Our laboratories store, dilute, pipette and spin small liquid samples, by hand and on robots.
We need a single-use 96-well storage plate with V-shaped well bottoms, supplied without a lid.

1. Volume: 500,000 plates a year.
2. It must fit our nests, carriers, grippers and stackers (ANSI/SLAS 1 to 3). The base is 127.76 x 85.48 mm, ±0.25, with corners of R1.6 to 4.8. Height is 14.35 mm, ±0.25. Ledges stand 7.62 mm above the foot on the long sides and 2.41 mm on the short sides, ±0.38, and are at least 1.27 mm wide.
3. Wells lie 8 x 12 at 9.00 mm. A1 is 14.38 mm from the left edge and 11.24 mm from the back edge. Each centre lies within a 0.7 mm circle (ANSI/SLAS 4).
4. Each well holds 0.45 mL with the liquid at least 1 mm below a flat seal. The liquid must be visible.
5. A centred pipette tip recovers nearly all of a sample. A spilt drop must not run into the next well.
6. It closes with adhesive film, with foil welded at about 170 °C for 2 to 3 s, or with our mats. Their plugs suit 8.4 mm round bores and reach 3 mm down. Under a mat, 0.3 mL needs room to freeze. Rolling a mat on presses with up to 50 N.
7. Film-sealed plates stack ten high without sliding off or touching the film beneath.
8. Full plates spin at 4,000 x g in swing-out carriers with flat floors, with no leak and no lasting deformation.
9. Gripper jaws 10 mm wide squeeze the long sides with 15 to 20 N and leave no dent.
10. It is stored at -80 °C, autoclaved empty at 121 °C, and rinsed with water, ethanol or bleach.
11. Empty mass is 30 g at most.
12. It is free of RNase, DNase and pyrogens.
13. Its orientation can be seen and felt.

# The design

**What the brief fixes, and what loads it**

The standards fix the outside and the grid. The design is therefore about fitting 0.45 mL into each 9 mm square of a plate 14.35 mm high, and carrying it in a centrifuge.

- Full load: 96 x 0.45 mL = 43.2 g of water.
- Spin, liquid only: 0.0432 kg x 4,000 x 9.81 = 1.70 kN, or 18 N a well.
- Spin, with a 25 g plate: 0.0682 kg x 4,000 x 9.81 = 2.7 kN.
- Grip: 15 to 20 N a side. Mat: 50 N, rolled across the plate.

Spinning is the governing load by far.

**Fitting 0.45 mL under a flat seal**

The mats call for 8.4 mm round bores. The inner tip of the well sits 2.5 mm above the foot, which leaves a depth of 11.9 mm. The remaining choices are how the wells stand together, how steep the floor is and how low the tips hang.

| Choice | Option | Result |
|---|---|---|
| Wells | Separate tubes, 0.6 mm walls, 1 mm gaps | Bore falls to 9 - 1 - 1.2 = 6.8 mm. The mats don't fit and the brim volume is about 0.36 mL. Rejected |
| | **Tubes that share their walls** | 8.4 mm bore, 0.53 mL to the brim |
| Cone, included angle | 60° | Cone is 7.1 mm high instead of 3.4, and the brim volume drops to about 0.44 mL. Rejected |
| | 90° | About 0.51 mL. Liquid stands about 1.1 mm down, with little margin |
| | **100°** | 0.45 mL stands 1.4 mm down |
| Outer tips above foot | 1.0 mm or less | They touch the film of the plate beneath in a stack. Rejected |
| | **1.9 mm** | 0.9 mm clear of that film |

Brim volume is the tapered bore, π x 4.12² x 8.77 = 468 mm³, plus the cone, π x 4.05² x 3.40 / 3 = 58 mm³.

The cone's tip has an inside radius of 1 mm, and a 0.8 mm radius blends cone into bore, so no sharp corner holds liquid. A plug 3 mm deep takes up about 0.165 mL and leaves 0.36 mL. As ice, 0.3 mL needs 0.33 mL.

**Ninety-six seals in one plane**

Each well ends in a rim 0.5 mm above the deck. Film and foil touch only these rims, and the deck lies below them. Each closed patch between four rims holds 11.8 mm² x 0.5 mm = 6 µL; a larger drop stands above the rims and may cross them. The top 0.5 mm of each bore flares by 0.1 mm a side to lead the plugs in. Neighbouring rims merge, and 0.4 mm of sealing face remains between two mouths.

**Getting the load from the wells to the foot**

The wells hang from a 0.8 mm deck. The wall between two bores grows from 0.62 mm at the deck to 0.91 mm at the cones. The 77 hollows between the tubes keep the block light.

Eighteen thin ribs join the block to the outer wall: six on each long side and three on each end. They taper from 0.7 mm at the deck to 0.47 mm at their lower end. Those on the long sides also back them against gripper jaws.

Liquid pressure is mild. At the top of the cone it is 1,000 x 39,200 x 0.0074 = 0.29 MPa. The hoop stress there is 0.29 x 4.05 / (0.6 x cos 50°) = 3.0 MPa, against a yield of about 33 MPa. The foot is a ring 0.8 mm wide and about 420 mm long, so it sees at most 2,700 / 336 = 8 MPa on average.

The weak point is bending. The block sags between the outer walls until its inner cones land on the carrier. If a landed cone takes 56 N, twice its even share, its wall 1 mm from the axis sees 56 / (2π x 1 x 0.6 x cos 50°) = 23 MPa. That is below yield, but on a bare floor the block must first sag 1.9 mm, and I estimate that some ribs then pass yield. A rubber pad 1.5 mm thick under the wells cuts the sag before landing to 0.4 mm. At 110 x 72 mm it reaches under all the cones and stays clear of the ribs. A loose pad could slide under the ribs or the foot, so each is glued to the middle of a stainless-steel sheet, 0.5 mm thick and with the outline of the plate's base. The carrier centres the sheet as it does the plate, and the ribs pass 2 mm beside the pad, which allows for play. The pads are reusable and go out with the first plates, one for each carrier. Pad and sheet together weigh about 57 g, which counts towards the carrier's rated load. All must be of equal mass so that the rotor stays balanced.

**Stacking without touching the film**

The base is wider than the body, so the open base slides down over the top of the plate beneath. A stop 0.8 mm above the foot keeps the cones off its film. The rib ends and the underside of the short-side ledges form it. They land on a border 1.3 mm wide and 0.3 mm high round the deck beneath.

The short walls are 1.0 mm thick rather than 0.8, which widens their bearing on that border to about 0.45 mm. Fourteen pads inside the base wall limit the play to about 0.4 mm each way along the plate and 1.1 mm across it. At full play lengthwise, the end ribs still reach the border.

Two corners, at H1 and H12, are cut by 8.2 mm to show where row H lies. Two panels 0.1 mm deep lie beside column 12.

**One material, one shot**

| Material | Verdict |
|---|---|
| Polystyrene | Clear and stiff, but softens near 100 °C, so it fails the autoclave |
| Polycarbonate | Survives 121 °C, but its stiff melt is hard to push through 0.6 mm walls |
| **Medical polypropylene, clear** | Takes 121 °C unloaded, ethanol and bleach; flows into thin walls; melts at the foil's welding temperature |

Thermoforming would stretch each 81 mm² of sheet to about 320 mm². It would also need two walls and a gap where there is only 0.62 mm between bores. Injection moulding makes the shared wall directly. At 30 s a shot, 500,000 plates take about 4,200 hours, so one single-cavity mould is enough.

| Piece | Count | Material | Process |
|---|---|---|---|
| Plate | 1 | PP medical, clear | Injection moulding |

What the mould asks of the shape:

- **Draft:** 1° on bores and outside walls, 0.5° on tubes and ribs, 5° on the small steps in the deck.
- **Steel without thin edges:** the hollows between tubes have R0.5 corners. The joined tubes stop 0.2 mm below the top of the cones, on a narrow flat, so that the cones don't meet in a sharp valley.
- **Gate:** on the middle patch of deck, so that the melt runs evenly outward. The patch lies 0.5 mm below the rims, and the gate mark must stay lower than that.
- **Ejection:** a stripper plate pushes the deck off the 96 well pins. Ejector pins then push on the 14 pads and under the deck patches. The pads end 0.1 mm above the foot, so pin marks can't make the plate rock.

**From mould to bag**

Apart from the carrier pads there are no bought parts, and there is no assembly. The plate is moulded, taken out by robot, cooled flat, gauged, leak-tested by sample, stacked and bagged in a clean room.

**Check against the brief**

The model below is the plate alone, as the pads belong to the carriers. Its release waits until full plates have passed the spin on them.

| Need | Verdict |
|---|---|
| 1. 500,000 a year | Met: about 4,200 machine hours at 30 s |
| 2. Outside sizes | Met as drawn: 127.76 x 85.48 x 14.35 mm, corners R3.2, ledges 7.62 and 2.41 mm high and at least 1.9 mm wide on the flat. Shrinkage to be tested |
| 3. Well grid | Met as drawn. Moulded positions to be tested |
| 4. 0.45 mL, visible | Volume met, 1.4 mm below the seal. Visibility to be tested |
| 5. Recovery, spilt drops | Rims 0.5 mm proud, which holds back 6 µL. Not shown for larger drops: to be tested, and the deck lowered if they cross, as the height over the rims is fixed. Recovery to be tested |
| 6. Film, foil, mats | Room to freeze met: 0.36 mL. Seals, plug fit and the 50 N roll to be tested |
| 7. Stacking | Met only with film cut to 116 x 74 mm or less, so that it stays clear of the ribs: cones 0.9 mm above the film's plane; play at most 1.1 mm, stopped by the pads. The laboratories' film size is to be asked; for a larger one, the ribs' lower edges must rise |
| 8. Spin at 4,000 x g | Missed on a bare floor: ribs may take a set and tips may flatten. With the rubber pad, the ribs' stress is to be worked out and the spin tested. Whether the laboratories will use pads is still to be asked |
| 9. Grip, 15 to 20 N | To be tested. Estimated to give 0.65 to 0.87 mm |
| 10. Temperatures, rinsing | Suits the material when unloaded at 121 °C. To be tested |
| 11. Mass | Met: 27.9 cm³ x 0.90 g/cm³ = 25 g |
| 12. Purity | To be tested by lot |
| 13. Orientation | Met: two cut corners |

Trade-offs, and what they leave open:

- Higher tips protect the film in a stack, but lengthen the sag in a centrifuge. That stays open until the pad is proven.
- The short-side ledges are solid, 1.6 mm high, to carry the end ribs to the foot. They cool more slowly than the 0.8 mm walls and may sink. If trial mouldings do, the ledges must be cored from below, outside the short walls.
- Polypropylene is brittle at -80 °C, so frozen plates must not be dropped. The buyer has yet to say whether that can be ensured; if not, a tougher grade is needed.
- Plates closed with a mat whose sheet is thicker than 0.9 mm won't seat in a stack.

design.py (build123d, millimetres) builds the pieces and their assembly, and ends with product, the parts list, where each made piece names the folder of its shop programs. Its other words: order: each copy with the way it comes from, and how far; carries: the load of its use; yearly: how many are made in a year; spec: the ratings, loads, sizes and flows of such a product; tolerances: datums, sizes and fits that matter, by piece.

FILE: design.py
"""96-well V-bottom storage plate, 0.45 mL: one moulding of clear polypropylene."""
from math import radians, tan

from build123d import *


# Outside
BASE_L, BASE_W, BASE_R = 127.76, 85.48, 3.2  # ANSI/SLAS 1-2004 footprint, for nests and carriers
HEIGHT = 14.35  # ANSI/SLAS 2-2004, over the rims
LOW_FLANGE, TALL_FLANGE = 2.41, 7.62  # ANSI/SLAS 3-2004 dual flange: short sides, long sides
BODY_L, BODY_W = 123, 81  # the skirt, measured at the level of the foot; an SBS lid goes over it
CORNER_CUT = 8.2  # at H1 and H12
CORNER_R, INSIDE_R, EDGE_R = 0.8, 0.6, 0.3  # upright corners outside and inside, upper edges
DRAFT = 1
WALL = 0.8  # flanges and skirt, and the deck
END_WALL = 1  # the skirt's short sides, whose lower edges stand on the border of the plate beneath

# Deck
RIM_H = 0.5  # raised rims, for film or foil
STEP_DRAFT = 5  # rims, border and panels, beside the frosted faces
DECK = HEIGHT - RIM_H
BORDER_W, BORDER_H = 1.3, 0.3  # the next plate of a stack stands on the border
PANEL_L, PANEL_W, PANEL_DEPTH = 4.8, 18, 0.1  # two shallow panels beside column 12
PANEL_X, PANEL_Y = 57.4, 13.5

# Wells: 0.53 mL to the brim. The full 0.45 mL stands 1.4 under a film or foil; a mat's plugs leave room for 0.36 mL
COLUMNS, ROWS, PITCH = 12, 8, 9  # ANSI/SLAS 4-2004: A1 lies 14.38 and 11.24 from the edges
MOUTH = 8.4  # takes the plugs of a round-well mat
LEAD_IN, FLARE = 0.5, 0.1  # depth and width; neighbours keep 0.4 of rim between them to seal on
WELL_WALL = 0.6
SHOULDER = 5.3  # height at which a tube's outside runs into its cone
SHOULDER_STEP = 0.2  # the joined tubes end this much lower, on a flat that parts the cones
CONE_ANGLE = 100  # included; the tips stand 1.9 above the foot
APEX_R, BLEND_R = 1, 0.8  # inside the cone's tip, and between cone and bore
CLEFT_R, ROOT_R = 0.5, 0.3  # where tubes meet inside the block; round its outside, and at the ribs' roots

# Underside
RIB_ROOT, RIB_DRAFT = 0.7, 0.5  # at the deck; a rib tapers to just under 0.5 at its end
RIB_END = 0.8  # stacking face, above the foot: the ribs' ends and the underside of the low flanges
SIDE_START, END_START = 2, 3.5  # a rib's lower edge leaves the tubes this far outside the outer wells' centres
SIDE_RIBS = [k * PITCH for k in (-5, -3, -1, 1, 3, 5)]
END_RIBS = [k * PITCH for k in (-3, 0, 3)]
PAD_R, SIDE_RISE, END_RISE = 4.5, 0.6, 1.4  # ejector pads inside the base wall, which also guide in a stack
PAD_LIFT = 0.1  # pads stay off the floor, so that the plate stands on the wall alone
SIDE_PADS = SIDE_RIBS[:2] + SIDE_RIBS[-2:]

TOP = DECK + BORDER_H
LEAN = tan(radians(DRAFT))
BORDER_INSET = TOP * LEAN + BORDER_W
TUBE_R, TUBE_END = MOUTH / 2 - RIM_H * LEAN + WELL_WALL, SHOULDER - SHOULDER_STEP
FIELD_L, FIELD_W = (COLUMNS - 1) * PITCH, (ROWS - 1) * PITCH  # between the outer wells' centres
STANDING = (Align.CENTER, Align.CENTER, Align.MIN)


def skirt_plan(inset, ends=0):
    """The skirt's outline, with its two cut corners before row H; the short sides lie `ends` further in."""
    with BuildSketch() as plan:
        Rectangle(BODY_L - 2 * ends, BODY_W)
        chamfer(plan.vertices().group_by(Axis.Y)[0], CORNER_CUT - ends)
        offset(amount=-inset)
        fillet(plan.vertices(), INSIDE_R if inset else CORNER_R)
    return plan.sketch


def housing(inset, heights, ends=0):
    """Low flange, tall flange and skirt as one solid, `inset` inside their outer skin, up to their three heights."""
    with BuildSketch() as low:
        RectangleRounded(BASE_L - 2 * inset, BASE_W - 2 * inset, BASE_R - inset)
    with BuildSketch() as tall:
        RectangleRounded(BODY_L - 2 * (inset + ends), BASE_W - 2 * inset, INSIDE_R if inset else CORNER_R)
    with BuildPart() as body:
        for plan, height in zip((low.sketch, tall.sketch, skirt_plan(inset, ends)), heights):
            with BuildPart() as tier:
                extrude(plan, height, taper=DRAFT)
                fillet(tier.edges().group_by(Axis.Z)[-1], EDGE_R)
    return body.part


def well(skin):
    """The room in a well (skin 0), or the solid that reaches `skin` beyond it."""
    mouth = MOUTH / 2 + skin
    shoulder = SHOULDER + (WELL_WALL - skin) * tan(radians(CONE_ANGLE / 4))
    waist = mouth - (HEIGHT - shoulder) * LEAN
    apex = shoulder - waist / tan(radians(CONE_ANGLE / 2))
    with BuildPart() as cup:
        with BuildSketch(Plane.XZ) as section:
            Polygon((0, apex), (waist, shoulder), (mouth, HEIGHT), (-mouth, HEIGHT), (-waist, shoulder), align=None)
            fillet(section.vertices().sort_by(Axis.Y)[0], APEX_R + skin)
            if skin == 0:
                fillet(section.vertices().group_by(Axis.Y)[1], BLEND_R)
            split(bisect_by=Plane.YZ)
        revolve(axis=Axis.Z)
    return cup.part


def bore():
    """The room in a well, flared at its mouth."""
    with BuildPart() as room:
        add(well(0))
        split(bisect_by=Plane.XY.offset(HEIGHT - LEAD_IN), keep=Keep.BOTTOM)
        with Locations((0, 0, HEIGHT - LEAD_IN)):
            Cone(MOUTH / 2 - LEAD_IN * LEAN, MOUTH / 2 + FLARE, LEAD_IN, align=STANDING)
    return room.part


def cone_and_rim():
    """What a well has below its tube and above the deck."""
    with BuildPart() as ends:
        add(well(WELL_WALL))
        split(bisect_by=Plane.XY.offset(TUBE_END), keep=Keep.BOTTOM)
        with BuildSketch(Plane.XY.offset(DECK)):
            Circle(TUBE_R)
        extrude(amount=RIM_H, taper=STEP_DRAFT)
    return ends.part


def hang(plan, end):
    """A plan drawn from the deck down to the height `end`, with the ribs' draft."""
    with BuildPart() as drawn:
        extrude(plan, DECK - end, taper=RIB_DRAFT)
    return Location((0, 0, DECK), (180, 0, 0)) * drawn.part


def well_block():
    """The 96 tubes, which share their walls, as one block, and the ribs as far down as they run beside it."""
    with BuildSketch() as plan:
        Rectangle(FIELD_L, FIELD_W)
        with GridLocations(PITCH, PITCH, COLUMNS, ROWS):
            Circle(TUBE_R)
        with Locations([(x, 0) for x in SIDE_RIBS]):
            Rectangle(RIB_ROOT, BASE_W)
        with Locations([(0, y) for y in END_RIBS]):
            Rectangle(BASE_L, RIB_ROOT)
        fillet([v for v in plan.vertices() if abs(v.X) < BODY_L / 2 and abs(v.Y) < BODY_W / 2], ROOT_R)
    return hang(plan.sketch, TUBE_END)


def pocket():
    """The hollow between four tubes, up to the deck."""
    with BuildPart() as hollow:
        for z in TUBE_END, DECK - WALL:
            with BuildSketch(Plane.XY.offset(z)) as plan:
                Rectangle(PITCH, PITCH)
                with GridLocations(PITCH, PITCH, 2, 2):
                    Circle(TUBE_R - (DECK - z) * tan(radians(RIB_DRAFT)), mode=Mode.SUBTRACT)
                fillet(plan.vertices(), CLEFT_R)
        loft(ruled=True)
    return hollow.part


def rib_foot(start, body, base):
    """What a rib along +X has below the tubes: a straight falling edge, and a flat that stands on the border beneath."""
    knee, wall = body / 2 - BORDER_INSET, base / 2
    with BuildSketch() as plan:
        Rectangle(base, RIB_ROOT)
    with BuildPart() as blade:
        with BuildSketch(Plane.XZ):
            Polygon((start, TUBE_END), (knee, RIB_END), (wall, RIB_END), (wall, TUBE_END), align=None)
        extrude(amount=RIB_ROOT, both=True)
        add(hang(plan.sketch, 0), mode=Mode.INTERSECT)
    return blade.part


def underside():
    """Everything that stands inside the wall, trimmed to the wall's middle."""
    pads = [(x, side * (BASE_W / 2 - WALL - SIDE_RISE + PAD_R), PAD_LIFT) for x in SIDE_PADS for side in (-1, 1)]
    pads += [(side * (BASE_L / 2 - WALL - END_RISE + PAD_R), y, PAD_LIFT) for y in END_RIBS for side in (-1, 1)]
    with BuildPart() as inner:
        add(well_block())
        with Locations(pads):
            Cone(PAD_R, PAD_R + TALL_FLANGE * LEAN, TALL_FLANGE, align=STANDING)
        with Locations([Location((x, 0), turn) for x in SIDE_RIBS for turn in (90, -90)]):
            add(rib_foot(FIELD_W / 2 + SIDE_START, BODY_W, BASE_W))
        with Locations([Location((0, y), turn) for y in END_RIBS for turn in (0, 180)]):
            add(rib_foot(FIELD_L / 2 + END_START, BODY_L, BASE_L))
        add(housing(WALL / 2, [h - WALL / 2 for h in (LOW_FLANGE, TALL_FLANGE, DECK)]), mode=Mode.INTERSECT)
    return inner.part


def make_plate():
    with BuildPart() as plate:
        # Stepped shell, open below
        add(housing(0, (LOW_FLANGE, TALL_FLANGE, TOP)))
        add(housing(WALL, (RIB_END, TALL_FLANGE - WALL, DECK - WALL), END_WALL - WALL), mode=Mode.SUBTRACT)
        add(underside())
        # Deck, sunk inside its border, and its two panels
        with BuildSketch(Plane.XY.offset(TOP)):
            add(skirt_plan(BORDER_INSET))
        extrude(amount=-BORDER_H, taper=STEP_DRAFT, mode=Mode.SUBTRACT)
        with BuildSketch(Plane.XY.offset(DECK)):
            with Locations((PANEL_X, PANEL_Y), (PANEL_X, -PANEL_Y)):
                Rectangle(PANEL_L, PANEL_W)
        extrude(amount=-PANEL_DEPTH, taper=STEP_DRAFT, mode=Mode.SUBTRACT)
        # Wells: cones and rims, pockets between the tubes, bores
        with GridLocations(PITCH, PITCH, COLUMNS, ROWS):
            add(cone_and_rim())
        with GridLocations(PITCH, PITCH, COLUMNS - 1, ROWS - 1):
            add(pocket(), mode=Mode.SUBTRACT)
        with GridLocations(PITCH, PITCH, COLUMNS, ROWS):
            add(bore(), mode=Mode.SUBTRACT)
    return plate.part


if __name__ == "__main__":
    plate = make_plate()
    assembly = Compound(children=[
        Location((0, 0, 0)) * plate,  # Plate-1
    ])

GRIP = [0, -BASE_W / 2, TALL_FLANGE / 2]  # fingers close on the two tall flanges
CORNER_WELLS = [[x * FIELD_L / 2, y * FIELD_W / 2] for x in (-1, 1) for y in (1, -1)]  # A1, H1, A12, H12
WELL_A1 = [*CORNER_WELLS[0], HEIGHT]
RIM_A1 = [WELL_A1[0] - (MOUTH + WELL_WALL) / 2, WELL_A1[1], HEIGHT]

product = {
    "name": "96-well V-bottom storage plate, 0.45 mL",
    "yearly": 500000,
    "pieces": {"Plate": {"folder": "plate", "material": "PP medical", "finish": "clear"}},  # the deck is frosted
    "order": [{"put": ["Plate-1"]}],
    "carries": [{"on": ["Plate-1"], "newtons": 50}],  # a mat being rolled in
    "tolerances": {"Plate": {  # from the foot and the left and back edges, as a nest locates it
        "datums": [[0, (WALL - BASE_W) / 2, 0], [-BASE_L / 2, 0, 0.5], [-BASE_L / 3, BASE_W / 2, 0.5]],
        "features": [{"at": RIM_A1, "place": 0.25},  # the plane of all rims
                     # ANSI/SLAS 4-2004: each well within a circle of 0.7
                     *[{"at": [x, y + MOUTH / 2 - HEIGHT / 2 * LEAN, HEIGHT / 2], "position": 0.7} for x, y in CORNER_WELLS]]}},
    "spec": {
        "size": [BASE_L, BASE_W, HEIGHT],
        "grams": 25,
        "mates": [["Plate-1", "SBS plate"], ["Plate-1", "SBS top"], ["Plate-1", "wells 96"], ["Plate-1", "pitch 9"]],
        "wetted": ["Plate-1"],
        "meets": ["water", "ethanol", "bleach", "autoclave"],
        "range_c": [-80, 121],
        "rcf": 4000,  # the inner cones land on the carrier's floor or its rubber pad, which takes a third to two thirds of the load
        "loads": [{"on": "Plate-1", "newtons": 20, "way": [0, 1, 0], "at": GRIP},  # a robot's grip
                  # 43 g of samples and the plate itself at 4,000 x g, spread over all wells; as one force
                  {"on": "Plate-1", "newtons": 2730, "way": [0, 0, -1]}],
        "acts": [
            {"act": "lift", "mate": "SBS plate", "from": 0, "to": 20, "grip": "Plate-1", "at": GRIP,
             "by": ["weight"], "curve": [[0, 0], [0.2, 0.25], [20, 0.25]], "source": "worked: 25 g, off the stack"},
            {"act": "plate grip", "mate": "gripper", "from": 0, "to": 0.65, "grip": "Plate-1", "at": GRIP,
             "by": ["flanges and ribs, squeezed"], "curve": [[0, 0], [0.65, 15]], "source": "worked: 23 N/mm between jaws 10 wide"},
            {"act": "plate in nest", "mate": "SBS nest", "from": 0, "to": 5, "grip": "Plate-1", "at": GRIP,
             "by": ["friction of the nest's spring"], "curve": [[0, 0], [1.5, 4], [2.5, 2], [4.8, 2], [5, 10]], "source": "usual value"},
            # To fill, close and peel, the hand grips the pipette, mat or film, and "grip" names the plate that it acts on
            {"act": "fill or empty a well", "mate": "tip 200", "from": 0, "to": 11.8, "grip": "Plate-1", "at": WELL_A1,
             "by": ["the cone's floor, if the tip goes too deep"], "curve": [[0, 0], [11.7, 0], [11.8, 1]], "source": "worked"},
            {"act": "press film on full wells", "mate": "sealing film", "from": 0, "to": 0.1, "grip": "Plate-1", "at": RIM_A1,
             "by": ["adhesive"], "curve": [[0, 0], [0.1, 20]], "source": "usual value"},
            {"act": "lift full plate into centrifuge", "mate": "plate carrier", "from": 0, "to": 15, "grip": "Plate-1", "at": GRIP,
             "by": ["weight of plate and samples"], "curve": [[0, 0.67], [15, 0.67]], "source": "worked: 25 g and 43 g"},
            {"act": "seal peel", "mate": "sealing film", "from": 0, "to": 120, "grip": "Plate-1", "at": RIM_A1, "hold": "Plate-1",
             "by": ["adhesive"], "curve": [[0, 0], [5, 12], [15, 8], [110, 8], [120, 0]], "source": "usual value"},
            {"act": "press mat on", "mate": "sealing mat", "from": 0, "to": 3, "grip": "Plate-1", "at": RIM_A1,
             "by": ["friction of the mat's plugs"], "curve": [[0, 0], [1, 30], [2.8, 25], [3, 50]],
             "source": "usual value; over 0.33 mL a well or less, which leaves room for ice under the plugs"},
        ],
    },
}
